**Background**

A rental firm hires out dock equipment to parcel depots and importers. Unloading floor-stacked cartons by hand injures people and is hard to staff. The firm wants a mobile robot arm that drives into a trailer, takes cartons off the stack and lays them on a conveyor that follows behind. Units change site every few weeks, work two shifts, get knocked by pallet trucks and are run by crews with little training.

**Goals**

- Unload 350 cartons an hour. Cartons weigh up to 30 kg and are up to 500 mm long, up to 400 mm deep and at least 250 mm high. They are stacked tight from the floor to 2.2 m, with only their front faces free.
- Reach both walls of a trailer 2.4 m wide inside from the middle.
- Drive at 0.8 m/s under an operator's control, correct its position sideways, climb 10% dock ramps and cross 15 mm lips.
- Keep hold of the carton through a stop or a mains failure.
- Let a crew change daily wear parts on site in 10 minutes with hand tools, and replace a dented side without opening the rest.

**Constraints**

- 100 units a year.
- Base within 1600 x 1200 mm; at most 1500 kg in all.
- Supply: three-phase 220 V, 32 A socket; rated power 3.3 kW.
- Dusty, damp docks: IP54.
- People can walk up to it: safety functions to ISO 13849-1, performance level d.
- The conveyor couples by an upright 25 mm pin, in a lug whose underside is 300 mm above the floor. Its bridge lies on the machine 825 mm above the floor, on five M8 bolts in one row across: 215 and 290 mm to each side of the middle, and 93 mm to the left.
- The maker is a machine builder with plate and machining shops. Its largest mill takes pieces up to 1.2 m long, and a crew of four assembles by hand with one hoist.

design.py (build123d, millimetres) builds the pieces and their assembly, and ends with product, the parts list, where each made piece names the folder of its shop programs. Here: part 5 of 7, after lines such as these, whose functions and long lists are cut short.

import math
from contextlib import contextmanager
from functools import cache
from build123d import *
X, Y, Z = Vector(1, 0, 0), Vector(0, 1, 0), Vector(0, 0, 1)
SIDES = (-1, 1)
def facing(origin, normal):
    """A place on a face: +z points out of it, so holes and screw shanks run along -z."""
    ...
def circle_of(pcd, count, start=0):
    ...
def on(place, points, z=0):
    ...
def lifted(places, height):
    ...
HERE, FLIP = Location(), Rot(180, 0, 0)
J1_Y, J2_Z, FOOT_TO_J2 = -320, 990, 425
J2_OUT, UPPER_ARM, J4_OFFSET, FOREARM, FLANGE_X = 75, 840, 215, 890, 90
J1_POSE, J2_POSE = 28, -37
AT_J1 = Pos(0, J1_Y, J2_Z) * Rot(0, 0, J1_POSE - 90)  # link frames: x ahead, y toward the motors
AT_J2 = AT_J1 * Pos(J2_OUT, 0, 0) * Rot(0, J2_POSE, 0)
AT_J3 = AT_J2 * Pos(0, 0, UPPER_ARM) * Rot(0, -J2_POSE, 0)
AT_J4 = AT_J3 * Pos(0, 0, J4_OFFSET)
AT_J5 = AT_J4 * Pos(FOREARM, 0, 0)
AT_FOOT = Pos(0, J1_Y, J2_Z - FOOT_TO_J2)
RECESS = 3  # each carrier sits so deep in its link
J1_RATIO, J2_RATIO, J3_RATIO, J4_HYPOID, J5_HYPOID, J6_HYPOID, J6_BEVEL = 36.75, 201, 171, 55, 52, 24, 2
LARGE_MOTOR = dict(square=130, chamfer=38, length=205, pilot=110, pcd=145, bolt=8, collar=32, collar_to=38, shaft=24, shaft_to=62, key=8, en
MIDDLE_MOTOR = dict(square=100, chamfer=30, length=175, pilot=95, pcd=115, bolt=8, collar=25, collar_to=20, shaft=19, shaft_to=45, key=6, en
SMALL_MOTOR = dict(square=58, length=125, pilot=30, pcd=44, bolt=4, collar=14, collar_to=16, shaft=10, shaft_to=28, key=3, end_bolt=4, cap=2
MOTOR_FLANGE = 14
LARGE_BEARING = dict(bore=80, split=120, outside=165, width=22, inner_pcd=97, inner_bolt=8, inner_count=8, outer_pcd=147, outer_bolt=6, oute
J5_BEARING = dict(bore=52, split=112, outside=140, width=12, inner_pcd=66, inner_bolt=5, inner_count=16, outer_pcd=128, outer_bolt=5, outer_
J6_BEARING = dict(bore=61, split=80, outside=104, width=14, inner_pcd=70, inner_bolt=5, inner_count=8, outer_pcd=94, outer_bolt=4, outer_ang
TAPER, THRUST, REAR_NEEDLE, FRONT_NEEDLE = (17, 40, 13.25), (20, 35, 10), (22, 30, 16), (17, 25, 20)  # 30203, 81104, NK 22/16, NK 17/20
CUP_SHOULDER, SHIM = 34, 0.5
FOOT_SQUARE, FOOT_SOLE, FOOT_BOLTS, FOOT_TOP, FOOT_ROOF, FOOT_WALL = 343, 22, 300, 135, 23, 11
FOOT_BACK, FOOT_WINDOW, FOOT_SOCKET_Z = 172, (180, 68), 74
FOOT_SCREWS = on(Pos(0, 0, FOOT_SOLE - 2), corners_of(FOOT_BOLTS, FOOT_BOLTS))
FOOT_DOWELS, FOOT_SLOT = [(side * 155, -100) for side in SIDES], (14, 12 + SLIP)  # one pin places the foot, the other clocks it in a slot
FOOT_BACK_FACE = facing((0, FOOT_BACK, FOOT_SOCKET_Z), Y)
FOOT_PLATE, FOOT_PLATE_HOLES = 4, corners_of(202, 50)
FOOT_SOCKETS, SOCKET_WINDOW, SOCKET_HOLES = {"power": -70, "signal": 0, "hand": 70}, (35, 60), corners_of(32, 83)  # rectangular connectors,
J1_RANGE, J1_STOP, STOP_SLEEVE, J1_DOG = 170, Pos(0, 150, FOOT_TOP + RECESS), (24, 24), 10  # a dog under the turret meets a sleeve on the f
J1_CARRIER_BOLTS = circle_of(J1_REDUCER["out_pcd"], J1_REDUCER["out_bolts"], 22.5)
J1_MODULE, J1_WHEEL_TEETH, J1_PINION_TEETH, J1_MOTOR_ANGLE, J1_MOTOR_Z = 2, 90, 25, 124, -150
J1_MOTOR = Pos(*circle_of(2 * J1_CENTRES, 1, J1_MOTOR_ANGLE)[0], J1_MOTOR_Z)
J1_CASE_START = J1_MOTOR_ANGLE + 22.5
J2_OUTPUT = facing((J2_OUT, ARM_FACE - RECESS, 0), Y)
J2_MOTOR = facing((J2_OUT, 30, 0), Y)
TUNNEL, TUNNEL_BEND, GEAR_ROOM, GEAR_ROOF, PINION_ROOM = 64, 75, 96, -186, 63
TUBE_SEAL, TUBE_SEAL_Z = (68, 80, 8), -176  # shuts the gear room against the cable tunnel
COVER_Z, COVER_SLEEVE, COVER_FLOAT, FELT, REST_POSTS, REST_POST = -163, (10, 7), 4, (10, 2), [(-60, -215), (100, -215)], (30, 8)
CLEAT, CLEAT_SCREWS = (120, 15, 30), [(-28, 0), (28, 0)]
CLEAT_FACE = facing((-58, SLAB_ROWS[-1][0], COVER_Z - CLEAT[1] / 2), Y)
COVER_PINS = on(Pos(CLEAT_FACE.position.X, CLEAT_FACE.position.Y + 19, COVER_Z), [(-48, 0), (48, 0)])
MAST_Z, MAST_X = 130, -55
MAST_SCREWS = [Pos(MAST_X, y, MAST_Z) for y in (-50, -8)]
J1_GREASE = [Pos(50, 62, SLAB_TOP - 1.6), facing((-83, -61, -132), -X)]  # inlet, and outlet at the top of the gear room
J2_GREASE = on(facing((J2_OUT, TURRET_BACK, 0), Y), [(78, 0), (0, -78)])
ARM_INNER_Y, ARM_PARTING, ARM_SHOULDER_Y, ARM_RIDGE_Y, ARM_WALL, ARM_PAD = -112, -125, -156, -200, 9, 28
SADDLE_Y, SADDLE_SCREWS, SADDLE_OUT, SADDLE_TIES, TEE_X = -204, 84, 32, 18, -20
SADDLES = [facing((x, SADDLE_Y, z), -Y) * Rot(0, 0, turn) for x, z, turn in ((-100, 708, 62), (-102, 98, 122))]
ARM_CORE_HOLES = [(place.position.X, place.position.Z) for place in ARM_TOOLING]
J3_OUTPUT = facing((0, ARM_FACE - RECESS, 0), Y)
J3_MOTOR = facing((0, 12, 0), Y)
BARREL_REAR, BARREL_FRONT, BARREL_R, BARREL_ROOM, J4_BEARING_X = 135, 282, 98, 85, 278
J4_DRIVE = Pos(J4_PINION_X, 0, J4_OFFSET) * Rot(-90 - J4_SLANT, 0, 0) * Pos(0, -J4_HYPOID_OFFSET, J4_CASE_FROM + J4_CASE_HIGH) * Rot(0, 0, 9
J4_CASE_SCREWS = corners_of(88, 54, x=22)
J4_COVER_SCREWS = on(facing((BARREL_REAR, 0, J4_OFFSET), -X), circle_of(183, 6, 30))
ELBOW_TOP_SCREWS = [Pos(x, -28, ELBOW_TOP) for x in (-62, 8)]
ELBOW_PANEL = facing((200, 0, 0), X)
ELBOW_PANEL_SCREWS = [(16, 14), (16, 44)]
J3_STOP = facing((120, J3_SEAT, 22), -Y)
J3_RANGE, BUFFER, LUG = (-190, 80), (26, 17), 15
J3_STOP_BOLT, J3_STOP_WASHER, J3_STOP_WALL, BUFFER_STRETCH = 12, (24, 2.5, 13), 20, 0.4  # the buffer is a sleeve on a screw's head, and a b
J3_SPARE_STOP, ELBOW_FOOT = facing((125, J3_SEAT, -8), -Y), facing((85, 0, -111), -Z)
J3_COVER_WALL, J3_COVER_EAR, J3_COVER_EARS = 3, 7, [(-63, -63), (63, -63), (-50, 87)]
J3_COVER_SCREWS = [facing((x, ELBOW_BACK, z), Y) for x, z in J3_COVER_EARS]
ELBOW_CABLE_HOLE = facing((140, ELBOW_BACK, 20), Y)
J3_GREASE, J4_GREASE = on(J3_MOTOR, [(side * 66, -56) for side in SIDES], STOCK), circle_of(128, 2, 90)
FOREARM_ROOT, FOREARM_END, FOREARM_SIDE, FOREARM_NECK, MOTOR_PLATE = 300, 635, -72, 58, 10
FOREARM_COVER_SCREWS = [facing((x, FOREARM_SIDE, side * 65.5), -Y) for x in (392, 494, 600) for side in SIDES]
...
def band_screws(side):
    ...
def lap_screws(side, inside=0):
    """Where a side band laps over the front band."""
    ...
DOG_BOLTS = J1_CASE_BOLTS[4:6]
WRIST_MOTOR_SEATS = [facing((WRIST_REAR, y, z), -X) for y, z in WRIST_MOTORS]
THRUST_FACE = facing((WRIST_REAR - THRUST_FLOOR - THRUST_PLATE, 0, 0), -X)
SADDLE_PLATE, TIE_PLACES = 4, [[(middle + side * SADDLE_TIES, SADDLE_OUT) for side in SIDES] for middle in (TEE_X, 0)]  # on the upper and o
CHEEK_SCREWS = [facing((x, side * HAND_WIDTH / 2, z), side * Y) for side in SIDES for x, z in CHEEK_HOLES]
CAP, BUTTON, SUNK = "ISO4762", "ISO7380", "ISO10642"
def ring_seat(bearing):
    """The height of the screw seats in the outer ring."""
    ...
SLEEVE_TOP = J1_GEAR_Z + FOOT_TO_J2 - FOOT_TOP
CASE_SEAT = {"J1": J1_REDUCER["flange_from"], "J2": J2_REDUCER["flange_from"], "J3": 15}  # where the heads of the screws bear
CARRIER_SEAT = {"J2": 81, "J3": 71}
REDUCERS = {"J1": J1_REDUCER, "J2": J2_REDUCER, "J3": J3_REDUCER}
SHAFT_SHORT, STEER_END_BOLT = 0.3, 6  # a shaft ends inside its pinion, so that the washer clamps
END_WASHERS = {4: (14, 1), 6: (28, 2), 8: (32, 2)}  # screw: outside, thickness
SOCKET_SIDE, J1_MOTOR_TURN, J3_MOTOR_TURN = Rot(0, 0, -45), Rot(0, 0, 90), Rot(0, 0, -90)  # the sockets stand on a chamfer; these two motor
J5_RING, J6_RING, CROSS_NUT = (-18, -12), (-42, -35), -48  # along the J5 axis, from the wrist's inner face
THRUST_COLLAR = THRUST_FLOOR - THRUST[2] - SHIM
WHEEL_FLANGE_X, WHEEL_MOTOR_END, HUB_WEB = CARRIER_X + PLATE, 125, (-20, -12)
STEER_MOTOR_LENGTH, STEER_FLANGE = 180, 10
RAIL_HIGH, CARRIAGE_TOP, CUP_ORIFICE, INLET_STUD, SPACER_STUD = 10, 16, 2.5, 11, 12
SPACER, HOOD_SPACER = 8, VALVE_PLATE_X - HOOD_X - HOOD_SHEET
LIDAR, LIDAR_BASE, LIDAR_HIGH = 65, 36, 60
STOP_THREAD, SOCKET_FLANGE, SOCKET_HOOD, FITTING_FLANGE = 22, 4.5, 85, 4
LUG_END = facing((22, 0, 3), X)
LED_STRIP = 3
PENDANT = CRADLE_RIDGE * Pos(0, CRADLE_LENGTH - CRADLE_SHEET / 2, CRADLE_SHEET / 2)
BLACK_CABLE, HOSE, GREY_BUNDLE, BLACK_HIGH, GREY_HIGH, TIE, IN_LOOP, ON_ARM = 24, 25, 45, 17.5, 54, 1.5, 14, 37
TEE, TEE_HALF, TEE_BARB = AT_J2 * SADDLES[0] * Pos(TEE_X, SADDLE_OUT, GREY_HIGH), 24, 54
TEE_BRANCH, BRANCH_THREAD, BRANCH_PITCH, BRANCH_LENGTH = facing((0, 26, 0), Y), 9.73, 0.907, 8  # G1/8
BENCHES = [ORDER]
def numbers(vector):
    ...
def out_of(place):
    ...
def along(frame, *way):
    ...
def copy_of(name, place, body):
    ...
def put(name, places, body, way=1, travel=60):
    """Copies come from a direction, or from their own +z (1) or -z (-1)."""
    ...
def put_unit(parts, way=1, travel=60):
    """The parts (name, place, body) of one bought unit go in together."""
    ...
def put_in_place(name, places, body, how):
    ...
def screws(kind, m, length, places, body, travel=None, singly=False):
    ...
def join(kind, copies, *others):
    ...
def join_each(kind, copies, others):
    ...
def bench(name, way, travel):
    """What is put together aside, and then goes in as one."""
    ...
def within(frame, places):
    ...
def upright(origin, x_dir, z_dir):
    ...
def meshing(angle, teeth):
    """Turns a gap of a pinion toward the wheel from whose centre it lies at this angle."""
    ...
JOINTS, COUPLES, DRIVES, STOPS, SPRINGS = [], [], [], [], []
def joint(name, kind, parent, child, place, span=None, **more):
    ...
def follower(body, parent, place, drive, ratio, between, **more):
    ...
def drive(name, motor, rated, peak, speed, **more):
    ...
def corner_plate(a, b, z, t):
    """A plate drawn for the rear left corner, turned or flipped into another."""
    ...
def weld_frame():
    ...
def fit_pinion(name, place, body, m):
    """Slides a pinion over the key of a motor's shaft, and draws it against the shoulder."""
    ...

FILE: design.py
def fit_wheel_module(corner, bridge):
    a, b = CORNERS[corner]
    carriage, fork, wheel, rotor = (f"{corner} {part}" for part in ("module", "steering", "wheel", "steering rotor"))
    centre = Pos(a * TRACK / 2, b * WHEELBASE / 2, 0)
    steered = centre * Rot(0, 0, b * a * HEADING + 90 + 90 * a)
    axle, poles, ring = steered * AXLE, on(centre, POLES), centre * Pos(0, 0, MODULE_Z) * FLIP
    motor = centre * Pos(a * STEER_AT[0], b * STEER_AT[1], SPRING_Z) * Rot(0, 0, math.degrees(math.atan2(-b, -a)))
    pinion = motor * meshing(0, STEER_PINION_TEETH)
    tubes = []
    for k, place in enumerate(lifted(poles, TUBE_Z), 1):
        with bench(f"{corner} guide {k}", Z, 40):
            tubes += put("Guide tube", place, "base")
            join("press", put("Guide bush", [place * end * Pos(0, 0, -BUSH_SEAT) for end in (FLIP, Pos(0, 0, TUBE_LENGTH))], "base", 1, 40), tubes[-1:])
        screws(CAP, 8, 25, on(place, TUBE_BOLTS, TUBE_BELOW + PLATE + TUBE_FLANGE[1]), "base")
    for name, (x, y) in (("Motor grommet", STEER_AT), ("Plate grommet", (0, -CABLE_COIL))):
        join("snap", put(name, centre * Pos(a * x, b * y, BRIDGE_Z + PLATE), "base", 1, 30), [bridge])
    with bench(carriage, -Z, 440):
        put("Module plate", corner_plate(a, b, MODULE_Z, MODULE_PLATE), carriage)
        put_unit([("Large bearing outer ring", ring, carriage), ("Large bearing inner ring", steered * Pos(0, 0, MODULE_Z) * FLIP, fork)])
        screws(CAP, 6, 25, on(ring, outer_circle(LARGE_BEARING), ring_seat(LARGE_BEARING)), carriage)
        guides = put("Guide pole", lifted(poles, SPRING_Z), carriage)
        put("Stop washer", lifted(poles, MODULE_Z - STOP_WASHER), carriage, -1)
        screws(CAP, POLE_BOLT, 40, [p * FLIP for p in lifted(poles, MODULE_Z - STOP_WASHER)], carriage)
        with bench(fork, -Z, 60):
            head = put("Fork head", steered * Pos(0, 0, FORK_Z), fork)
            join("weld", put("Wheel carrier", axle * Pos(0, 0, CARRIER_X), fork, -Z), head)
            gear = put("Steering gear", steered * Pos(0, 0, STEER_GEAR_Z), fork)
            drive(wheel, put_unit([("Wheel motor", axle, fork), ("Wheel motor output", axle, wheel)], travel=100), 55, 140, 645)
            screws(CAP, 8, 25, on(axle, WHEEL_MOTOR_HOLES, WHEEL_FLANGE_X + 8), fork)
            put_unit([("Wheel centre", axle, wheel), ("Tyre", axle, wheel)], -1)
            screws(CAP, 8, 16, [p * FLIP for p in on(axle, HUB_BOLTS, HUB_WEB[0])], wheel)
        screws(CAP, 8, 55, on(steered, inner_circle(LARGE_BEARING), MODULE_Z), fork)
        with bench(rotor, Z, 80):
            gearmotor = put_unit([("Steering motor", motor, carriage), ("Steering motor output", pinion, rotor)])
            small = fit_pinion("Steering pinion", pinion * Pos(0, 0, STEER_GEAR_Z - SPRING_Z), rotor, STEER_END_BOLT)
        screws(CAP, 6, 20, on(motor, STEER_MOTOR_HOLES, STEER_FLANGE), carriage)
        springs = put("Spring", lifted(poles, SPRING_Z), carriage, 1, 250)
    washers = put("Stop washer", lifted(poles, POLE_TOP), carriage, 1, 20)
    screws(CAP, POLE_BOLT, 40, lifted(poles, POLE_TOP + STOP_WASHER), carriage)
    joint(f"{corner} suspension", "slide", "base", carriage, centre * Pos(0, 0, BRIDGE_Z), [0, SUSPENSION])
    joint(fork, "hinge", carriage, fork, centre * Pos(0, 0, MODULE_Z), sorted(a * b * angle for angle in (-130, 70)))
    joint(wheel, "hinge", fork, wheel, axle)
    follower(rotor, carriage, motor, fork, -STEER_TEETH / STEER_PINION_TEETH, small + gear)
    drive(fork, gearmotor, 100, 250, 120)
    STOPS.extend({"joint": f"{corner} suspension", "at": at, "between": [copies[0], tubes[0]]} for at, copies in ((SUSPENSION, guides), (0, washers)))
    SPRINGS.extend({"copy": copy, "from": [carriage, numbers(p.position + Z * SPRING_Z)], "to": ["base", numbers(p.position + Z * (SPRING_Z + SPRING_FITTED))]} for copy, p in zip(springs, poles))


def fit_lidar(place, body, travel=70):
    put_unit([("Lidar", place, body), ("Lidar dome", place, body)], travel=travel)


def fit_clinch_nuts(m, places, panel, body="base"):
    join("press", put(f"Clinch nut M{m}", [p * FLIP for p in lifted(places, -SHEET)], body, 1, 10), panel)


def fit_earth_stud(key, panel):
    """The paint is masked under each lug."""
    stud = EARTH_STUDS[key] * FLIP
    join("press", put("Earth stud", stud, "base", -1, 15), panel)
    put("Earth lug", panel_lug(key), "base", 1, 10)
    put("Nut M6", stud * Pos(0, 0, SHEET + 1), "base", 1, 10)


def panel_lug(key):
    inside = EARTH_STUDS[key] * FLIP * Pos(0, 0, SHEET)
    return upright(inside.position, -Z if key == "front" else Z, out_of(inside))


def frame_lug(key):
    return EARTH_SCREWS[key] * Rot(0, 0, 90 + 90 * key if key in SIDES else -90 if key == "inlet" else 180)


def fit_mat(name, face, vent, panel):
    """It hangs on hook tape, which is glued to the panel."""
    join("glue", put(name, face * Pos(*vent[:2], -SHEET) * FLIP, "base", 1, 15), panel)


def fit_units(level, length):
    for name, (place, *_) in UNITS.items():
        if place.position.Z == level:
            put(name, place, "base", *((Y, 120) if name == "Safety scanner" else (Z, 440)))
            screws(CAP, 6, length, unit_holes(name), "base", 100 if name == "Safety scanner" else 440)


def fit_electrics():
    """The units on the floor plate go in from above, before the ledge plate is screwed on."""
    fit_units(FLOOR_Z, 16)
    for name, port in BLOWER_PORTS.items():
        put(name, UNITS["Vacuum blower"][0] * port, "base")
    with bench("ledge", Z, 120):
        ledge = put("Ledge plate", Pos(0, 0, LEDGE_Z - LEDGE), "base")
        join("weld", put("Deck post", DECK_POSTS, "base"), ledge)
        join("snap", put("Edge trim", on(Pos(0, 0, LEDGE_Z), LEDGE_WAYS), "base", 1, 15), ledge)
        put("Earth lug", [frame_lug(key) for key in EARTH_SCREWS], "base", 1, 10)
        screws(BUTTON, 6, 8, lifted(EARTH_SCREWS.values(), 1), "base")
        with bench("front lidar", -Z, 70):
            put("Lidar hat", FRONT_LIDAR, "base")
            fit_lidar(FRONT_LIDAR * Rot(0, 0, 90), "base")
            screws(BUTTON, 3, 6, [p * FLIP for p in on(FRONT_LIDAR * Rot(0, 0, 90), LIDAR_HOLES, -SHEET)], "base")
        screws(BUTTON, 4, 10, [p * FLIP for p in on(FRONT_LIDAR, LIDAR_HAT_HOLES, LEDGE_Z - LEDGE - SHEET - FRONT_LIDAR.position.Z)], "base")
        put("Lidar gasket", FRONT_LIDAR * Pos(0, 0, LIDAR_BASE + (GASKET_ROOM - GASKET) / 2), "base", 1, 30)
        put("Lidar cowl", COWL, "base", 1, 30)
        screws(BUTTON, 4, 10, on(COWL, COWL_HOLES, COWL_THICK), "base")
    screws(SUNK, 6, 20, on(Pos(0, 0, LEDGE_Z), LEDGE_SCREWS), "base")
    fit_units(LEDGE_Z, 10)
    top_hat = put("DIN rail", DIN_RAIL, "base")
    screws(BUTTON, 5, 8, on(DIN_RAIL, DIN_RAIL_HOLES, 1), "base")
    for name, (spots, *_) in RAIL_DEVICES.items():
        join("snap", put(name, on(DIN_RAIL, [(x, 0) for x in spots]), "base"), top_hat)
    cradle = put("Cradle", CRADLE, "base")
    screws(BUTTON, 5, 12, on(CRADLE, CRADLE_HOLES, CRADLE_SHEET), "base")
    return cradle


def fit_pendant(cradle):
    """It goes in through the niche's opening, as it does in use."""
    parts = [copy_of("Teach pendant", PENDANT, "base"), copy_of("Pendant stop", PENDANT * Pos(-68, -40, 55), "base")]
    BENCHES[-1].append({"put": parts, "path": [numbers(Z * (CRADLE_TAB + 2)), numbers(X * -300)]})
    join("rests", parts[:1], cradle)


def fit_pocket(place, panel):
    fit_clinch_nuts(3, on(place, POCKET_HOLES), panel)
    put("Stop pocket", place, "base")
    screws(BUTTON, 3, 6, on(place, POCKET_HOLES, 2.5), "base")
    return place * Pos(0, 0, -POCKET_DEEP)


def fit_stop(place, panel):
    floor = fit_pocket(place, panel)
    put("Stop guard", floor, "base", 1, 40)
    put("Stop button", floor, "base")
    put("Contact block", floor * Pos(0, 0, -POCKET_FLOOR), "base", -1, 20)


def fit_band():
    with bench("front band", -Y, 200):
        band = put("Front band", HERE, "base")
        join("snap", put("Band grommet", BAND_GROMMETS, "base", 1, 10), band)
        fit_clinch_nuts(4, [place for side in SIDES for place in lap_screws(side, SHEET)], band)
        screws(BUTTON, 4, 10, BEVEL_SCREWS, "base")
        put("Lock nut M4", [p * FLIP for p in lifted(BEVEL_SCREWS, -SHEET)], "base", 1, 10)
        fit_stop(FRONT_STOP, band)
    screws(BUTTON, 5, 8, FRONT_BAND_SCREWS, "base")
    for side, name in zip(SIDES, ("Right band", "Left band")):
        with bench(name.lower(), side * X, 60):
            band = put(name, HERE, "base")
            if side > 0:
                fit_clinch_nuts(4, on(HATCH, HATCH_HOLES), band)
        screws(BUTTON, 5, 8, band_screws(side), "base")
        screws(BUTTON, 4, 8, lap_screws(side), "base")
    put("Filter hatch", HATCH, "base")
    screws(BUTTON, 4, 8, on(HATCH, HATCH_HOLES, SHEET), "base")


def fit_deck():
    niche = put("Niche", HERE, "base", Z, 300)
    for name, place in NICHE_GROMMETS.items():
        join("snap", put(name, place, "base", 1, 10), niche)
    screws(BUTTON, 5, 8, NICHE_SCREWS, "base")
    with bench("deck frame", Z, 380):
        frame = put("Deck frame", Pos(0, 0, FRAME_Z), "base")
        join("weld", put("Deck rim", HERE, "base", Z), frame)
        for side in SIDES:
            put("Side rim", upright((side * (SKIRT_X - RIM_SHEET / 2) - RIM_SHEET / 2, 0, 0), Y, X), "base", side * X)
        screws(BUTTON, 5, 12, RIM_SCREWS, "base")
        for place in CORNER_LIDARS:
            fit_lidar(place, "base")
            screws(SUNK, 3, 14, [p * FLIP for p in on(place, LIDAR_HOLES, -DECK_FRAME)], "base")
    screws(SUNK, 6, 20, on(Pos(0, 0, FRAME_Z + DECK_FRAME), plan(DECK_POSTS[:6])), "base")
    top = Pos(0, 0, DECK_Z)
    put("Front deck cover", [top * Rot(0, 180, 0), top * Pos(0, 0, -DECK_COVER)], "base", Z, 330)
    screws(BUTTON, 5, 12, on(top, [(side * x, y) for side in SIDES for x, y in FRONT_COVER_HOLES]), "base")


def fit_servo(size, place, turn, body, rotor, travel=70):
    return put_unit([(f"{size} motor stator", place, body), (f"{size} motor rotor", place * turn, rotor), (f"{size} motor brake", place, body), (f"{size} motor encoder", place, body)], travel=travel)


def screw_motor_on(place, motor, length, body):
    """The screw under the sockets goes in from the side, and takes a short key."""
    hidden, *free = on(place, bolt_circle(motor), MOTOR_FLANGE)
    screws(CAP, motor["bolt"], length, free, body)
    BENCHES[-1].append({"put": [copy_of(f"Cap screw M{motor['bolt']}x{length}", hidden, body)], "path": [numbers(along(place, 0, 0, 70)), numbers(along(place, 150, 0, 0))]})


def fit_reducer(axis, case, housing, carrier, link, gear, gear_body, length, later=()):
    """Bolts a reducer into its housing, with its two seals; the lip seal is drawn as squeezed."""
    r = REDUCERS[axis]
    with bench(f"{axis} reducer", -out_of(case), 120):
        parts = put_unit([(f"{axis} reducer case", case, housing), (f"{axis} reducer carrier", carrier, link), (f"{axis} reducer input", gear, gear_body)])
        join("press", put(f"{axis} lip seal", case * Pos(0, 0, r["gap"]), housing, -1, 25), parts[:1])
        put_in_place(f"{axis} O-ring", [case * Pos(0, 0, r["flange_to"] + 8)], housing, "opened")
        if axis == "J1":
            parts += put("J1 wheel", gear * Pos(0, 0, SLEEVE_TOP), gear_body)
            screws(CAP, 6, 25, on(gear, J1_WHEEL_BOLTS, SLEEVE_TOP + J1_WHEEL_WEB), gear_body)
    screws(CAP, r["bolt"], length, [p * FLIP for k, p in enumerate(on(case, bolt_circle(r), CASE_SEAT[axis])) if k not in later], housing)
    return parts


def fit_grease_plugs(places, body):
    put("Grease plug", lifted(places, -1), body, 1, 12)


J1_OUTPUT = AT_J1 * Pos(0, 0, FOOT_TOP - FOOT_TO_J2)

def fit_foot():
    seat_plate = put("Arm seat", Pos(0, J1_Y, LEDGE_Z), "base")
    join("press", put("Foot pin", on(AT_FOOT, FOOT_DOWELS, -24), "base"), seat_plate)
    put("Foot", AT_FOOT, "base")
    screws(CAP, 16, 55, within(AT_FOOT, FOOT_SCREWS), "base", 200)
    back = AT_FOOT * FOOT_BACK_FACE
    put("Connector plate", back, "base")
    screws(BUTTON, 5, 12, on(back, FOOT_PLATE_HOLES, FOOT_PLATE), "base")
    for name, x in FOOT_SOCKETS.items():
        put("Power socket" if name == "power" else "Signal socket", back * Pos(x, 0, FOOT_PLATE), "base")
        screws(BUTTON, 4, 8, on(back * Pos(x, 0, FOOT_PLATE), SOCKET_HOLES, SOCKET_FLANGE), "base")
    sleeve = put("Stop sleeve", AT_FOOT * J1_STOP, "base")
    screws(CAP, 12, 50, lifted([AT_FOOT * J1_STOP], STOP_SLEEVE[1]), "base")
    return sleeve


def fit_waist():
    """The seat is bedded on the webs in chocking resin, so that the welded frame needs no machining."""
    with bench("waist", Z, 400):
        turret = put("Turret", AT_J1, "turret")
        fit_grease_plugs(within(AT_J1, J1_GREASE + J2_GREASE), "turret")
        join("press", put("Tube lip seal", AT_J1 * Pos(0, 0, TUBE_SEAL_Z) * FLIP, "turret", 1, 90), turret)
        put("Cover cleat", AT_J1 * CLEAT_FACE, "turret")
        screws(CAP, 6, 40, on(AT_J1 * CLEAT_FACE, CLEAT_SCREWS, CLEAT[2]), "turret")
        case, _, sleeve, wheel = fit_reducer("J1", J1_OUTPUT * Rot(0, 0, J1_CASE_START), "turret", AT_FOOT * Pos(0, 0, FOOT_TOP), "base", J1_OUTPUT * Rot(0, 0, J1_MOTOR_ANGLE), "J1 wheel", 40, (4, 5))
        dog = put("J1 dog", J1_OUTPUT * Pos(0, 0, CASE_SEAT["J1"] - J1_DOG), "turret", -1)
        screws(CAP, 12, 50, [p * FLIP for p in on(J1_OUTPUT, DOG_BOLTS, CASE_SEAT["J1"] - J1_DOG)], "turret")
        with bench("foot", -Z, 90):
            stop = fit_foot()
        screws(CAP, 12, 40, on(AT_FOOT * Pos(0, 0, FOOT_TOP - FOOT_ROOF) * FLIP, J1_CARRIER_BOLTS), "base", 200)
    screws(CAP, 10, 70, on(Pos(0, J1_Y, LEDGE_Z + SEAT_PLATE), SEAT_BOLTS), "base")
    span = [-J1_RANGE - J1_POSE, J1_RANGE - J1_POSE]
    joint("J1", "hinge", "base", "turret", J1_OUTPUT, span)
    STOPS.extend({"joint": "J1", "at": at, "between": dog + stop} for at in span)
    follower("J1 wheel", "turret", J1_OUTPUT, "J1", J1_RATIO, [sleeve, case], unit=True)
    return wheel


def fit_turret_cover():
    place, pins = AT_J1 * Pos(0, 0, COVER_Z), within(AT_J1, COVER_PINS)
    with bench("turret cover", Z, 330):
        cover = put("Turret cover", place, "turret cover")
        join("glue", put("Felt ring", place * Pos(0, 0, -FELT[1]), "turret cover", -1), cover)
        put("Rest post", on(place, REST_POSTS, DECK_COVER), "turret cover")
        put("Cable rest", place * Pos(0, 0, DECK_COVER + REST_POST[1]), "turret cover")
        screws(SUNK, 5, 16, on(place, REST_POSTS, 2 * DECK_COVER + REST_POST[1]), "turret cover")
    put("Cover sleeve", pins, "turret")
    washers = put("End washer M6", lifted(pins, COVER_SLEEVE[1]), "turret")
    screws(BUTTON, 6, 20, lifted(pins, COVER_SLEEVE[1] + END_WASHERS[6][1]), "turret")
    joint("turret cover", "slide", "turret", "turret cover", pins[0], [0, COVER_FLOAT], holds_by="load")  # it rides up and down with the run-out of the deck
    STOPS.extend({"joint": "turret cover", "at": at, "between": cover + [copy]} for at, copy in ((0, "Cover cleat-1"), (COVER_FLOAT, washers[0])))


def fit_j1_motor(wheel):
    motor, turn = AT_J1 * J1_MOTOR, meshing(J1_MOTOR_ANGLE, J1_PINION_TEETH)
    with bench("J1 motor", Z, 320):
        servo = fit_servo("Large", motor * J1_MOTOR_TURN, J1_MOTOR_TURN.inverse() * turn, "turret", "J1 rotor")
        pinion = fit_pinion("J1 pinion", motor * turn * Pos(0, 0, -LARGE_MOTOR["shaft_to"]), "J1 rotor", LARGE_MOTOR["end_bolt"])
    screw_motor_on(motor * J1_MOTOR_TURN, LARGE_MOTOR, 25, "turret")
    follower("J1 rotor", "turret", motor, "J1 wheel", -J1_WHEEL_TEETH / J1_PINION_TEETH, pinion + [wheel])
    drive("J1", servo, 980, 2450, 180)


def close_cycloidal_joint(axis, parts, carrier, housing, size, motor, place, lengths, ratio):
    """The through bolts go in by the motor's opening; the motor closes it, and its keyed shaft slides into the input gear."""
    r = REDUCERS[axis]
    screws(CAP, r["out_bolt"], lengths[0], on(carrier, carrier_circle(r), CARRIER_SEAT[axis]), "upper arm")
    servo = fit_servo(size, place, HERE, housing, f"{axis} rotor", 120)
    screw_motor_on(place, motor, lengths[1], housing)
    follower(f"{axis} rotor", housing, place, axis, ratio, [parts[2], parts[1]], unit=True)
    return servo


def fit_shoulder_and_elbow():
    j2, j3 = (AT_J2 * place * Pos(0, 0, -RECESS) for place, *_ in ARM_ENDS)
    parts = fit_reducer("J2", AT_J1 * J2_OUTPUT, "turret", j2, "upper arm", AT_J1 * J2_OUTPUT, "J2 rotor", 25)
    with bench("upper arm", -out_of(j2), 60):
        arm = put("Upper arm", AT_J2, "upper arm")
        join("press", put("Core hole bung", [AT_J2 * facing((x, ARM_INNER_Y, z), Y) for x, z in ARM_CORE_HOLES], "upper arm"), arm)
    joint("J2", "hinge", "turret", "upper arm", j2, [-100 - J2_POSE, 160 - J2_POSE])  # the ranges of J2 and J3 are the arm's own; the controller keeps it clear of the base
    drive("J2", close_cycloidal_joint("J2", parts, j2, "turret", "Large", LARGE_MOTOR, AT_J1 * J2_MOTOR, (100, 25), J2_RATIO), 1930, 3500, 180)
    with bench("elbow", out_of(j3), 60):
        elbow = put("Elbow", AT_J3, "elbow")
        join("snap", put("Elbow grommet", AT_J3 * ELBOW_CABLE_HOLE, "elbow", 1, 15), elbow)
        fit_grease_plugs(within(AT_J3, J3_GREASE), "elbow")
        parts = fit_reducer("J3", AT_J3 * J3_OUTPUT, "elbow", j3, "upper arm", AT_J3 * J3_OUTPUT * J3_MOTOR_TURN, "J3 rotor", 45)
        put("Washer M12", AT_J3 * J3_STOP, "elbow", 1, 10)
        on_washer = lifted([AT_J3 * J3_STOP], J3_STOP_WASHER[1])
        bolt = screws(CAP, J3_STOP_BOLT, 25, on_washer, "elbow")
        stop = join("press", put("Buffer", on_washer, "elbow", 1, 15), bolt)
    joint("J3", "hinge", "upper arm", "elbow", j3, [angle - J2_POSE for angle in J3_RANGE])
    STOPS.append({"joint": "J3", "at": J3_RANGE[1] - J2_POSE, "between": stop + arm})
    drive("J3", close_cycloidal_joint("J3", parts, j3, "elbow", "Middle", MIDDLE_MOTOR, AT_J3 * J3_MOTOR * J3_MOTOR_TURN, (90, 30), 1 - J3_RATIO), 860, 1500, 200)


def fit_taper_bearing(place, housing, shaft, way):
    """The place is the back of its cone."""
    return put_unit([("Taper bearing cup", place, housing), ("Taper bearing cone", place, shaft)], way, 90)


def seat_bearings(bearings, sleeve, shaft):
    for rings in bearings:
        join_each("press", rings, sleeve + shaft)


def fit_thrust_bearing(place, housing, shaft, way):
    """The place is the back of its shaft washer."""
    put_unit([("Thrust bearing housing washer", place, housing), ("Thrust bearing shaft washer", place, shaft)], way)


def fit_spur_wheel(axis, place):
    body = f"{axis} pinion"
    put("Pinion key", place * Pos(TAPER[0] / 2, 0, PINION_KEY_Z), body, along(place, 1, 0, 0), 10)
    wheel = put("Spur wheel", place * Pos(0, 0, WHEEL_Z), body)
    put("Shaft nut", place * Pos(0, 0, NUT_Z), body)
    return wheel


def fit_j4_pinion(place):
    """The shim sets the pinion's depth, and the spur wheel's nut preloads the bearings."""
    body, out = "J4 pinion", out_of(place)
    with bench("J4 cartridge", -out, 70):
        pinion = put("J4 hypoid pinion", place, body)
        put("Shim 17", place * Pos(0, 0, J4_CONE_Z - SHIM), body, 1, 70)
        first = fit_taper_bearing(place * Pos(0, 0, J4_CONE_Z), "elbow", body, out)
        sleeve = put("J4 cartridge", place, "elbow", 1, 70)
        seat_bearings([first, fit_taper_bearing(place * Pos(0, 0, HUB_Z) * FLIP, "elbow", body, out)], sleeve, pinion)
    return pinion + fit_spur_wheel("J4", place)


def fit_wrist_pinions(places, wrist):
    """Each runs in two needle bearings, one of them close behind its teeth. Its shim is chosen to preload the two thrust bearings."""
    pinions, out = {}, out_of(places["J5"])
    for axis, place in places.items():
        body = f"{axis} pinion"
        for name, z in (("Front needle bearing", FRONT_NEEDLE_Z), ("Rear needle bearing", REAR_NEEDLE_Z)):
            join("press", put(name, place * Pos(0, 0, z), "forearm", 1, 200), wrist)
        pinions[axis] = put(f"{axis} hypoid pinion", place, body, 1, 240)
        put("Shim 20", place * Pos(0, 0, THRUST_COLLAR), body)
        fit_thrust_bearing(place * Pos(0, 0, THRUST_COLLAR + SHIM), "forearm", body, out)
    put("Thrust plate", AT_J5, "forearm", out)
    screws(CAP, 6, 25, on(AT_J5 * THRUST_FACE, THRUST_SCREWS), "forearm")
    for axis, place in places.items():
        fit_thrust_bearing(place * Pos(0, 0, HUB_Z) * FLIP, "forearm", f"{axis} pinion", out)
        pinions[axis] = pinions[axis] + fit_spur_wheel(axis, place)
    return pinions


def fit_small_motor(axis, place, seat, housing, size):
    """Screws a motor with its pinion to its plate; place is the frame of the spur wheel that it drives."""
    body, motor = f"{axis} rotor", seat * Pos(0, 0, MOTOR_PLATE)
    rotor = place * Pos(SPUR_CENTRES, 0, MOTOR_PLATE) * meshing(0, SPUR_PINION_TEETH)
    servo = fit_servo(size, motor, motor.inverse() * rotor, housing, body)
    screws(CAP, 4, 12, [p * FLIP for p in on(seat, bolt_circle(SMALL_MOTOR), 4.5)], housing)
    return servo, fit_pinion("Spur pinion", rotor * Pos(0, 0, -SMALL_MOTOR["shaft_to"]), body, SMALL_MOTOR["end_bolt"])


def gear_train(axis, place, housing, driven, ratio, ring, pinion, motor):
    follower(f"{axis} pinion", housing, place, driven, ratio, pinion[:1] + ring, unit=True)
    follower(f"{axis} rotor", housing, place * Pos(SPUR_CENTRES, 0, 0), f"{axis} pinion", -SPUR_WHEEL_TEETH / SPUR_PINION_TEETH, motor[1] + pinion[1:])


def fit_forearm():
    barrel, rear, place = AT_J3 * BARREL, AT_J3 * facing((BARREL_REAR, 0, J4_OFFSET), -X), AT_J3 * J4_DRIVE
    bearing = barrel * Pos(0, 0, J4_BEARING_X)
    put_unit([("Large bearing outer ring", bearing, "elbow"), ("Large bearing inner ring", bearing, "forearm")])
    screws(CAP, 6, 25, on(bearing, outer_circle(LARGE_BEARING), ring_seat(LARGE_BEARING)), "elbow")
    put("J4 spindle", barrel, "forearm", -1, 190)
    ring = put("J4 ring gear", barrel, "forearm", -1, 110)
    put("Forearm", AT_J4, "forearm", out_of(barrel))
    screws(CAP, 8, 100, [p * FLIP for p in on(barrel, inner_circle(LARGE_BEARING), J4_RING_WEB)], "forearm")
    cover = put("J4 cover", rear, "elbow")
    screws(CAP, 5, 16, within(AT_J3, lifted(J4_COVER_SCREWS, J4_COVER)), "elbow")
    fit_grease_plugs(on(rear, J4_GREASE, J4_COVER), "elbow")
    join("press", put("J4 lip seal", rear * Pos(0, 0, J4_COVER) * FLIP, "elbow", -1), cover)
    with bench("J4 gear unit", out_of(place), 110):
        case = put("J4 gear case", place, "elbow")
        join("press", put("J4 dowel", on(place, J4_DOWELS, -J4_DOWEL[1] / 2), "elbow", 1, 20), case)
        pinion = fit_j4_pinion(place)
        with bench("J4 motor", out_of(place), 40):
            put("J4 motor plate", place, "elbow")
            motor = fit_small_motor("J4", place, place * Pos(SPUR_CENTRES, 0, 0) * Rot(0, 0, 180), "elbow", "Wide")
    screws(CAP, 6, 55, on(place, J4_CASE_SCREWS, MOTOR_PLATE), "elbow")
    put("J4 motor cover", place, "elbow", 1, 170)
    screws(BUTTON, 4, 10, within(place, J4_HOOD_SCREWS), "elbow")
    joint("J4", "hinge", "elbow", "forearm", bearing, [-200, 200])
    gear_train("J4", place, "elbow", "J4", J4_HYPOID, ring, pinion, motor)
    drive("J4", motor[0], 230, 400, 350)


def fit_head(face, front):
    head = put("Head", AT_J5, "head", out_of(face))
    fit_grease_plugs(within(AT_J5, HEAD_GREASE), "head")
    join("press", put("J6 lip seal", AT_J5 * facing((HEAD_FLOOR - J6_SEAL[2], 0, 0), X), "head"), head)
    with bench("cross shaft", -out_of(face), 80):
        shaft = put("Bevel pinion", face, "cross shaft")
        put("Shim 17", face * Pos(0, 0, CROSS_CONES[0]), "cross shaft", -1, 70)
        first = fit_taper_bearing(face * Pos(0, 0, CROSS_CONES[0]) * FLIP, "head", "cross shaft", -out_of(face))
        hub = put("J5 hub", face, "head", -1, 70)
        seat_bearings([first, fit_taper_bearing(face * Pos(0, 0, CROSS_CONES[1]), "head", "cross shaft", -out_of(face))], hub, shaft)
        put("Shim 17", face * Pos(0, 0, CROSS_CONES[1] - SHIM), "cross shaft", -1)
    rings = {"J5": put("J5 ring gear", face, "head", -1)}
    screws(SUNK, 5, 25, [p * FLIP for p in on(face, inner_circle(J5_BEARING), J5_RING[0])], "head")
    rings["J6"] = put("J6 ring gear", face, "cross shaft", -1)
    put("Nut M12", face * Pos(0, 0, CROSS_NUT), "cross shaft", -1)
    with bench("bevel wheel", out_of(front), 90):
        bevel = put("Bevel wheel", front, "hand")
        join("glue", put("Wrist liner", front, "hand", 1, 90), bevel)
    put_unit([("J6 bearing outer ring", front, "head"), ("J6 bearing inner ring", front, "hand")])
    screws(CAP, 4, 16, on(front, outer_circle(J6_BEARING), ring_seat(J6_BEARING)), "head")
    flange = put("Tool flange", front, "hand")
    screws(CAP, 5, 30, on(front, inner_circle(J6_BEARING), FLANGE_X - HEAD_FRONT - 5.5), "hand")
    join("press", put("Tool pin", on(front, TOOL_PIN, FLANGE_X - HEAD_FRONT - 8), "hand"), flange)
    return rings, shaft + bevel


def fit_wrist():
    """The shims on the cross shaft set the meshes of J6; the backs of the J4 and J5 ring gears are ground to suit theirs."""
    face, front, rear = AT_J5 * J5_FACE, AT_J5 * J6_FACE, AT_J5 * facing((WRIST_REAR, 0, 0), -X)
    bearing, places = face * Pos(0, 0, -J5_BEARING["width"]), {"J5": AT_J5 * J5_DRIVE, "J6": AT_J5 * J6_DRIVE}
    with bench("wrist", out_of(front), 240):
        wrist = put("Wrist", AT_J5, "forearm")
        fit_grease_plugs(within(AT_J5, WRIST_GREASE), "forearm")
        put_unit([("J5 bearing outer ring", bearing, "forearm"), ("J5 bearing inner ring", bearing, "head")])
        screws(CAP, 5, 16, on(bearing, outer_circle(J5_BEARING), ring_seat(J5_BEARING)), "forearm")
        rings, bevels = fit_head(face, front)
        pinions = fit_wrist_pinions(places, wrist)
        join("press", put("Wrist dowel", on(rear, WRIST_DOWELS, (MOTOR_PLATE - WRIST_DOWEL[1]) / 2), "forearm", 1, 20), wrist)
        with bench("wrist motors", -out_of(front), 40):
            put("Wrist motor plate", AT_J5, "forearm")
            motors = {axis: fit_small_motor(axis, place, AT_J5 * seat, "forearm", size) for (axis, place), seat, size in zip(places.items(), WRIST_MOTOR_SEATS, ("Long", "Small"))}
        screws(SUNK, 5, 20, on(rear, WRIST_PLATE_SCREWS, MOTOR_PLATE), "forearm")
    screws(CAP, 10, 60, on(AT_J5 * facing((WRIST_BOLT_SEAT, 0, 0), X), WRIST_BOLTS), "forearm", 400)
    with bench("wrist cover", -out_of(face), 40):
        put("Wrist cover", AT_J5, "forearm")
        put_in_place("Wrist O-ring", [AT_J5 * facing((0, WRIST_OUTER - O_GROOVE[1] / 2, 0), Y)], "forearm", "opened")
    screws(CAP, 4, 10, within(AT_J5, lifted(WRIST_COVER_SCREWS, 4)), "forearm")
    put("Forearm cover", AT_J4, "forearm", -out_of(face))
    screws(CAP, 4, 10, within(AT_J4, lifted(FOREARM_COVER_SCREWS, 3)), "forearm")
    joint("J5", "hinge", "forearm", "head", face, [-140, 140])  # the arm's own range; beyond 120 degrees this hand meets the wrist
    joint("J6", "hinge", "head", "hand", front, [-270, 270])
    follower("cross shaft", "head", face, "J6", J6_BEVEL, bevels, unit=True)  # the J6 motor also makes up for each turn of J5, which only its drive says
    for axis, driven, ratio in (("J5", "J5", J5_HYPOID), ("J6", "cross shaft", J6_HYPOID)):
        gear_train(axis, places[axis], "forearm", driven, ratio, rings[axis], pinions[axis], motors[axis])
    drive("J5", motors["J5"][0], 225, 400, 350)
    drive("J6", motors["J6"][0], 60, 180, 400, **{"with": "J5"})


def fit_small_socket(place, wall, body):
    put("Small socket", place, body)
    put("Small socket nut", place * Pos(0, 0, -wall - 3), body, -1, 12)


def dress_arm():
    with bench("mast beam", Z, 60):
        beam = put("Mast beam", AT_J1, "turret")
        join("press", put("Beam cap", [AT_J1 * facing((MAST_X, y, MAST_Z + MAST_BEAM[1] / 2), side * Y) for side, y in zip(SIDES, MAST_BEAM[2:])], "turret"), beam)
    screws(CAP, 8, 16, within(AT_J1, lifted(MAST_SCREWS, 3)), "turret", 80)
    with bench("mast", Z, 60):
        plate = put("Mast plate", AT_J1 * MAST_FOOT * Pos(0, 0, -MAST_PLATE), "turret")
        mast = join("weld", put("Mast post", AT_J1, "turret"), plate)
        fit_small_socket(AT_J1 * MAST_SOCKET, 3, "turret")
    screws(CAP, 5, 8, on(AT_J1 * MAST_FOOT, MAST_BOLTS + MAST_CLIP), "turret", 130)
    screws(BUTTON, 4, 6, within(AT_J1, MAST_FRONT_SCREWS), "turret")  # these and the plate's last screw hold cable clips, which are left out
    for k, face in enumerate(within(AT_J1, MAST_FACES), 1):
        with bench(f"mast lidar {k}", out_of(face), 40):
            put("Lidar plate", face, "turret")
            fit_lidar(face * Pos(0, 0, LIDAR_PLATE), "turret")
            screws(SUNK, 3, 10, [p * FLIP for p in on(face, LIDAR_HOLES)], "turret")
        screws(BUTTON, 3, 8, on(face, LIDAR_PLATE_HOLES, LIDAR_PLATE), "turret")
    join("press", put("Mast cap", AT_J1 * Pos(MAST_X, MAST_Y, MAST_TOP), "turret"), mast)
    put("J3 motor cover", AT_J3, "elbow", along(AT_J3, 0, 1, 0), 220)
    screws(CAP, 5, 12, within(AT_J3, lifted(J3_COVER_SCREWS, J3_COVER_WALL)), "elbow", 40)
    put("Elbow bracket", AT_J3, "elbow")
    screws(CAP, 8, 14, within(AT_J3, lifted(ELBOW_TOP_SCREWS, BRACKET_SHEET)), "elbow")
    put("Junction box", AT_J3 * JUNCTION, "elbow")
    screws(BUTTON, 4, 8, [p * FLIP for p in on(AT_J3 * JUNCTION, JUNCTION_HOLES, -BRACKET_SHEET)], "elbow")
    screws(CAP, 6, 8, [AT_J3 * ELBOW_FOOT], "elbow")
    with bench("elbow panel", along(AT_J3, 1, 0, 0), 110):
        put("Elbow panel", AT_J3, "elbow")
        put("Elbow socket", AT_J3 * ELBOW_SOCKET, "elbow")
        put("Socket nut", AT_J3 * ELBOW_SOCKET * Pos(0, 0, -SHEET - 5), "elbow", -1)
        fit_small_socket(AT_J3 * SPARE_SOCKET, SHEET, "elbow")
    put("Cable clamp", AT_J3, "elbow", along(AT_J3, 1, 0, 0), 110)
    screws(BUTTON, 4, 12, on(AT_J3 * ELBOW_PANEL, ELBOW_PANEL_SCREWS, 2 * SHEET), "elbow")
    saddles = []
    for place in within(AT_J2, SADDLES):
        saddles += put("Saddle", place, "upper arm")
        screws(BUTTON, 8, 16, on(place, circle_of(SADDLE_SCREWS, 2), SADDLE_PLATE), "upper arm")
    with bench("vacuum switch", out_of(TEE), 60):
        tee = put("Hose tee", TEE, "upper arm")
        put("Vacuum switch", TEE * TEE_BRANCH, "upper arm", 1, 12)
    for place, spots, saddle, held in zip(within(AT_J2, SADDLES), TIE_PLACES, saddles, (tee, [])):
        join("tie", put_in_place("Saddle tie", on(place, spots), "upper arm", "tied"), [saddle], held)

def fit_hand():
    flange, rear, front = AT_J5 * facing((FLANGE_X, 0, 0), X), AT_J5 * HAND_REAR, AT_J5 * HAND_FRONT
    ahead, pusher = out_of(front), AT_J5 * PUSHER
    with bench("neck", ahead, 30):
        tube = put("Neck tube", flange, "hand")
        join("snap", put("Neck grommet", flange * NECK_CABLE_HOLE, "hand", 1, 15), tube)
    screws(CAP, 6, 20, on(flange, TOOL_BOLTS[:5], NECK_FLANGE), "hand")
    with bench("pusher", along(AT_J5, 0, 0, -1), 60):
        put("Hanger", flange * Pos(0, 0, NECK_FLANGE), "hand")
        cylinder = put_unit([("Pusher", pusher, "hand"), ("Pusher rod", pusher, "support")])
        screws(CAP, 4, 10, [p * FLIP for p in on(pusher, PUSHER_HOLES, -HANGER)], "hand")
    screws(CAP, 6, 25, on(flange, TOOL_BOLTS[5:], NECK_FLANGE + HANGER), "hand", singly=True)
    with bench("cup head", ahead, 60):
        put("Manifold", AT_J5, "hand")
        put("Cup", on(front, CUPS), "hand", 1, 20)
        put("Cup stem", on(front, CUPS), "hand", 1, 45)
        put("Wear pad", within(AT_J5, WEAR_PADS), "hand")
        screws(CAP, 3, 10, [p for pad in within(AT_J5, WEAR_PADS) for p in on(pad, WEAR_PAD_HOLES, 5.5)], "hand")
        put("Gasket", rear * Pos(0, 0, -VALVE_PLATE - (GASKET + GASKET_ROOM) / 2), "hand")
        board = rear * Pos(*VALVE_BOARD_AT)
        with bench("valve plate", -ahead, 60):
            plate = put("Valve plate", rear * Pos(0, 0, -VALVE_PLATE), "hand")
            join("press", put("Stand-off", on(board, VALVE_BOARD_HOLES), "hand", -1, 15), plate)
            put("Hose barb", on(rear, [INLET]), "hand")
            put("Barb nut", on(rear, [INLET], -VALVE_PLATE - 6), "hand", -1)
        screws(BUTTON, 4, 12, on(rear, MANIFOLD_SCREWS), "hand")
        put("Valve", on(rear, VALVES), "hand")
        screws(CAP, 3, 35, on(rear, VALVE_SCREWS, VALVE_HIGH), "hand")
        put("Valve board", board * Pos(0, 0, SPACER), "hand")
        join("glue", put("Board gasket", board * Pos(0, 0, (GASKET_ROOM - GASKET) / 2), "hand"), plate)
        put("Board cover", board, "hand")
        screws(BUTTON, 3, 20, on(board, VALVE_BOARD_HOLES, BOARD_COVER_HIGH), "hand")
        put("Hood spacer", on(rear, HOOD_SCREWS), "hand")
        put("Hood", AT_J5, "hand", -ahead)
        screws(BUTTON, 4, 8, on(rear, HOOD_SCREWS, HOOD_SPACER + HOOD_SHEET), "hand")
    screws(CAP, 8, 30, on(rear, NECK_BOLTS, NECK_FLANGE), "hand", 60, singly=True)
    rails = within(AT_J5, RAILS)
    blocks = [place * Pos(CARRIAGE_X - RAIL_FROM - RAIL_LENGTH / 2, 0, 0) for place in rails]
    with bench("support", ahead, 240):
        tray = put("Tray", AT_J5, "support")
        join("press", put("Stud", within(AT_J5, PAN_STUDS), "support", -1, 15), tray)
        for place, block_place in zip(rails, blocks):
            put_unit([("Rail", place, "support"), ("Carriage", block_place, "hand")])
            screws(BUTTON, 4, 10, [p * FLIP for p in on(place, RAIL_HOLES, -TRAY_SHEET)], "support")
        with bench("pan", along(AT_J5, 0, 0, -1), 60):
            fit_clinch_nuts(3, within(AT_J5, PAN_SCREWS), put("Pan", AT_J5, "support"), "support")
            screws(BUTTON, 3, 6, within(AT_J5, PAN_SCREWS), "support")  # seats for carton sensors, which are an option
        put("Lock nut M4", within(AT_J5, lifted(PAN_STUDS, TRAY_SHEET + PAN_SHEET)), "support", 1, 10)
    screws(BUTTON, 6, 12, [AT_J5 * facing((TRAY_FRONT, 0, PUSHER.position.Z), X)], "support")
    for side, block_place in zip(SIDES, blocks):
        flat_at = lambda inside, t: AT_J5 * upright((0, side * (inside + t / 2) + t / 2, 0), X, -Y)
        put("Rail shim", block_place * Pos(0, 0, CARRIAGE_TOP), "hand")
        put("Cheek", flat_at(HAND_WIDTH / 2, CHEEK), "hand", out_of(block_place))
        screws(CAP, 3, 10, on(block_place, CARRIAGE_HOLES, CARRIAGE_TOP + RAIL_SHIM + CHEEK), "hand")
        put("Cheek cover", flat_at(HAND_WIDTH / 2 + CHEEK, CHEEK_COVER), "hand", out_of(block_place))
        screws(BUTTON, 3, 6, [AT_J5 * facing((x, side * (HAND_WIDTH / 2 + CHEEK + CHEEK_COVER), z), side * Y) for x, z in CHEEK_COVER_SCREWS], "hand")
    screws(CAP, 5, 16, within(AT_J5, lifted(CHEEK_SCREWS, CHEEK)), "hand")
    joint("support", "slide", "hand", "support", pusher, [0, TRAY_STROKE])
    drive("support", cylinder, 150, 300, 180)
    STOPS.extend({"joint": "support", "at": at, "between": cylinder} for at in (0, TRAY_STROKE))


def fit_arm(j1_wheel):
    fit_j1_motor(j1_wheel)
    fit_shoulder_and_elbow()
    fit_forearm()
    fit_wrist()
    dress_arm()


def fit_lamps(end, name, skirt):
    for side in SIDES:
        corner = Pos(side * SKIRT_X, end * SKIRT_Y, LAMP_Z) * Rot(0, 0, {(-1, -1): 0, (1, -1): 90, (1, 1): 180, (-1, 1): 270}[side, end])
        outward = Vector(side, end, 0).normalized()
        join("glue", put(f"{name} lens", corner, "base", outward), skirt)
        join("glue", put(f"{name} LED strip", corner * Pos(SHEET + LED_STRIP, SHEET + LED_STRIP, 0), "base", -outward), skirt)


def fit_on_studs(name, place, points, skirt):
    studs = [p * FLIP for p in on(place, points)]
    join("press", put("Stud", studs, "base", -1, 15), skirt)
    put(name, place * Pos(0, 0, -SHEET) * FLIP, "base")
    put("Lock nut M4", lifted(studs, SHEET + FITTING_FLANGE), "base", 1, 10)


def close_base():
    with bench("front skirt", -Y, 200):
        skirt = put("Front skirt", HERE, "base")
        fit_on_studs("Fan", FAN, FAN_HOLES, skirt)
        fit_on_studs("Work lamp", WORK_LAMP, WORK_LAMP_HOLES, skirt)
        put("Camera", CAMERA, "base")
        put("Camera nut", CAMERA * Pos(0, 0, -SHEET - 6), "base", -1)
        fit_lamps(-1, "Front", skirt)
        fit_earth_stud("front", skirt)
    screws(BUTTON, 5, 8, FRONT_SKIRT_SCREWS, "base")
    with bench("rear skirt", Y, 150):
        skirt = put("Rear skirt", HERE, "base")
        fit_clinch_nuts(4, on(INLET_AT, INLET_HOLES), skirt)
        put("Mains inlet", INLET_AT, "base", 1, 70)
        screws(SUNK, 4, 8, on(INLET_AT, INLET_HOLES, FITTING_FLANGE), "base")
        for name, place in ISOLATORS.items():
            floor = fit_pocket(place, skirt)
            put("Isolator handle", floor, "base")
            put(name, floor * Pos(0, 0, -POCKET_FLOOR), "base", -1, 20)
        fit_small_socket(RESET_SOCKET, SHEET, "base")
        fit_on_studs("Fan", REAR_FAN, FAN_HOLES, skirt)
        fit_lamps(1, "Rear", skirt)
        fit_earth_stud("rear", skirt)
        fit_mat("Rear filter mat", REAR_FACE, REAR_VENT, skirt)
    screws(BUTTON, 5, 8, REAR_SKIRT_SCREWS, "base")
    for side, face, stop, flap in zip(SIDES, SIDE_FACES, SIDE_STOPS, FLAPS):
        with bench(f"{'right' if side < 0 else 'left'} side panel", side * X, 100):
            panel = put("Side panel", upright((side * (SKIRT_X - SHEET / 2) - SHEET / 2, 0, 0), Y, X), "base")
            fit_stop(stop, panel)
            fit_earth_stud(side, panel)
            fit_mat("Side filter mat", face, (side * SIDE_VENT[0], SIDE_VENT[1]), panel)
            fit_clinch_nuts(4, on(flap, FLAP_HOLES), panel)
            put("Service flap", flap, "base")
            screws(SUNK, 4, 8, on(flap, FLAP_HOLES, FITTING_FLANGE), "base")
        screws(BUTTON, 5, 8, [facing((side * SKIRT_X, y, z), side * X) for y, z in SIDE_PANEL_HOLES], "base")
    top = Pos(0, 0, DECK_Z)
    put("Rear deck cover", top * Pos(0, 0, -DECK_COVER), "base", 1, 10)
    screws(BUTTON, 5, 12, on(top, REAR_COVER_HOLES), "base", singly=True)
    put("Deck plate", top, "base", 1, 10)
    screws(BUTTON, 4, 6, on(top, DECK_PLATE_SCREWS, DECK_COVER), "base")
    screws(CAP, 8, 12, on(top, DECK_BOLTS), "base")


for corner, bridge in weld_frame().items():
    fit_wheel_module(corner, bridge)
pendant_cradle = fit_electrics()
j1_wheel = fit_waist()
fit_band()
fit_deck()
fit_turret_cover()
fit_arm(j1_wheel)
fit_hand()
close_base()
fit_pendant(pendant_cradle)


# ================================================================ cables
CABLES = []


def route(*legs):
    """Points (body, position) from legs of a body, its frame and places in that frame."""
    return [(body, (frame * Pos(*point)).position) for body, frame, *points in legs for point in points]


def headings(points):
    return [((points[min(k + 1, len(points) - 1)][1] - at).normalized() + (at - points[max(k - 1, 0)][1]).normalized() if 0 < k < len(points) - 1
             else points[1][1] - at if k == 0 else at - points[-2][1]).normalized() for k, (_, at) in enumerate(points)]


def laid(points, d):
    """Straight runs, with each corner rounded."""
    ways = [b - a for (_, a), (_, b) in zip(points, points[1:])]
    through = [(*points[0], ways[0].normalized())]
    for (body, at), arrive, leave in zip(points[1:], ways, ways[1:]):
        reach = min(5 * d, 0.48 * arrive.length, 0.48 * leave.length)
        through += [(body, at + way.normalized() * reach * side, way.normalized()) for side, way in zip(SIDES, (arrive, leave))]
    return through + [(*points[-1], ways[-1].normalized())]


def cable(d, *legs, finish="black rubber", hanging=False):
    points = route(*legs)
    through = [(*point, way) for point, way in zip(points, headings(points))] if hanging else laid(points, d)
    CABLES.append({"d": d, "finish": finish, "through": [[body, numbers(at), numbers(way)] for body, at, way in through]})
    return CABLES[-1]


def in_base(d, *points, **more):
    cable(d, ("base", HERE, *points), **more)


def plugged(body, mouth, lead=25):
    return body, mouth, (0, 0, lead), (0, 0, 0)


def terminal(name, side, k=0, shift=0):
    """The two last points of a lead to the front (-1) or rear (1) terminals of a device on the rail."""
    spots, _, length, height = RAIL_DEVICES[name]
    at = (DIN_RAIL * Pos(spots[k] + shift, side * (length + 44) / 4, 0.7 * height)).position
    return [tuple(at + Z * 45), tuple(at)]


def isolator_stud(name, x, y):
    """The two last points of a lead to the back of an isolator."""
    back = ISOLATORS[name] * Pos(x, y, -POCKET_DEEP - POCKET_FLOOR - ISOLATOR_BODY[1])
    return [tuple((back * Pos(0, 0, -lead)).position) for lead in (50, 0)]


def roof(name, x, y):
    place, _, _, height = UNITS[name]
    return [tuple((place * Pos(x, y, height + lead)).position) for lead in (40, 0)]


def below(k):
    """The two points of a lead down through its place in the ledge plate's rear way."""
    return [(LEDGE_WAYS[2][0] - 54 + 22 * (k % 6), LEDGE_WAYS[2][1] - 24 + 24 * (k // 6), z) for z in (LEDGE_Z + 75, LEDGE_Z - 75)]


def foot_plug(name, shift=0):
    return plugged("base", AT_FOOT * FOOT_BACK_FACE * Pos(FOOT_SOCKETS[name], shift, FOOT_PLATE + SOCKET_HOOD), 45)


def trunk(x, y, socket):
    """From a socket on the foot, up through the J1 reducer and out at the turret's rear; x, y is the place in the bore."""
    lean = TUNNEL_BEND + x
    return [("base", AT_FOOT, (FOOT_SOCKETS[socket], FOOT_BACK - 13, FOOT_SOCKET_Z), (FOOT_SOCKETS[socket], 110, FOOT_SOCKET_Z - 6)),
            ("base", AT_J1, (x, y, FOOT_SOCKET_Z - FOOT_TO_J2 - 6), (x, y, FOOT_TOP - FOOT_TO_J2)),
            ("turret", AT_J1, (x, y, GEAR_ROOF - 5), (lean * 0.71 - TUNNEL_BEND, y, GEAR_ROOF + lean * 0.71), (-TUNNEL_BEND, y, GEAR_ROOF + lean), (-140, y, GEAR_ROOF + lean))]


def on_saddle(k, height, aside=0):
    return "upper arm", AT_J2 * SADDLES[k], *((x, y + aside, height) for x, y in TIE_PLACES[k])


def at_tee(*places):
    return "upper arm", TEE, *((x, 0, 0) for x in places)


SHOULDER_LOOP = [("turret", AT_J1, (-188, -55, -105), (-160, -140, -92), (-89, -200, -88), (-40, -230, -110), (46, -235, -122), (138, -232, -121), (185, -230, -90)),
                 ("upper arm", AT_J2, (25, -238, -84), (-37, -250, -16))]
UP_THE_ARM, BESIDE, WRAP_END = [(-165, -252, 228), (-168, -252, 440), (-160, -252, 565)], Vector(0.42, 0.91, 0), 62
TO_TEE = [*SHOULDER_LOOP, on_saddle(1, GREY_HIGH), ("upper arm", AT_J2, *UP_THE_ARM), at_tee(-WRAP_END)]
FROM_TEE = [at_tee(WRAP_END), ("upper arm", AT_J3, (-120, -237, -51)),
            ("elbow", AT_J3, (-217, -205, 66), (-268, -175, 165), (-257, -140, 242), (-200, -105, 288), (-136, -75, 304), (-38, -35, 286), (45, -8, 246), (BARREL_REAR - 14, 0, J4_OFFSET))]


EARTH = "#a6c816 rubber"


def earth_core(first, *onward):
    """Runs inside the sheaths of these cables, and ends on a motor's frame."""
    CABLES.append({"d": 3, "finish": EARTH, "through": first["through"] + [point for sheath in onward for point in sheath["through"][1:]]})


def to_frame(key):
    return "base", frame_lug(key) * LUG_END, (0, 50, 34), (0, 2, 28), (0, 0, 0)


def wire_power():
    inlet = [tuple((INLET_AT * Pos(0, 0, -z)).position) for z in (60, 85)]
    in_base(14, *inlet, (345, 545, 690), *isolator_stud("Mains isolator", 15, 18))
    in_base(14, *isolator_stud("Mains isolator", 15, -18)[::-1], (360, 560, 640), *terminal("Breaker", 1))
    in_base(14, *terminal("Breaker", -1)[::-1], (230, 450, 660), *below(5), (140, 340, 390), *roof("Transformer", 120, 100))
    in_base(12, *roof("Transformer", 80, 100)[::-1], (105, 350, 390), *below(4)[::-1], (180, 470, 680), *terminal("Contactor", -1))
    in_base(12, *terminal("Contactor", 1)[::-1], (190, 591, 665), *terminal("Contactor", 1, 1))
    in_base(12, *terminal("Contactor", -1, 1)[::-1], (150, 480, 730), (70, 350, 710), (0, 340, 690))
    in_base(8, *roof("Transformer", 100, 60)[::-1], (150, 370, 360), *below(11)[::-1], (220, 480, 650), *terminal("Fuse holder", -1))
    in_base(8, *terminal("Fuse holder", 1)[::-1], (250, 560, 700), (180, 490, 700), *below(17), (100, 340, 340), (0, 100, 345), (0, -70, 345), *roof("Charger", 0, 50))
    in_base(14, *roof("Charger", -80, 0)[::-1], (-130, -220, 370), (-210, -220, 395), *roof("Battery", 40, -200))
    in_base(22, roof("Battery", 40, 200)[1], (-325, 200, 410), (-100, 220, 410), (20, 380, 380), *below(0)[::-1], (80, 430, 750), (195, 480, 755), *isolator_stud("Battery isolator", -20, 18))
    in_base(22, *isolator_stud("Battery isolator", 20, -18)[::-1], (100, 524, 690), terminal("DC contactor", -1)[1])
    in_base(14, *terminal("DC contactor", 1)[::-1], (60, 596, 680), *terminal("DC contactor", 1, 1))
    in_base(16, *terminal("DC contactor", -1, 1, 14)[::-1], (50, 490, 690), *below(7), *roof("Rear amplifier", 60, 0))
    in_base(16, *terminal("DC contactor", -1, 1, -14)[::-1], (20, 480, 690), *below(6), (-40, 340, 340), (-80, 100, 350), (-80, -70, 340), (-40, -380, 310), *roof("Front amplifier", -40, 40))
    for d, shift, end in ((8, 0, terminal("Fuse holder", -1, 1)), (14, 18, terminal("Blower breaker", -1))):
        in_base(d, *isolator_stud("Battery isolator", 20, shift)[::-1], (100, 520, 755 + shift), (-330, 520, 725 + shift), *end)
    in_base(14, *terminal("Blower breaker", 1)[::-1], (-360, 560, 770), (-200, 460, 780), (60, 420, 770), *below(2), (130, 300, 410), (300, 200, 400), (365, 60, 280), (365, -30, 280))
    in_base(8, *terminal("Fuse holder", 1, 1)[::-1], (-320, 600, 700), *terminal("Converter", 1))
    in_base(8, *terminal("Converter", -1)[::-1], *terminal("Circuit protector", -1, 0, -15))
    for key in EARTH_STUDS:
        cable(4, ("base", panel_lug(key) * LUG_END, (0, 0, 0), (0, 1, 24), (0, 45, 28)), to_frame(key), finish=EARTH)
    cable(6, ("base", INLET_AT, (0, -15, -60), (0, -15, -90)), to_frame("inlet"), finish=EARTH)
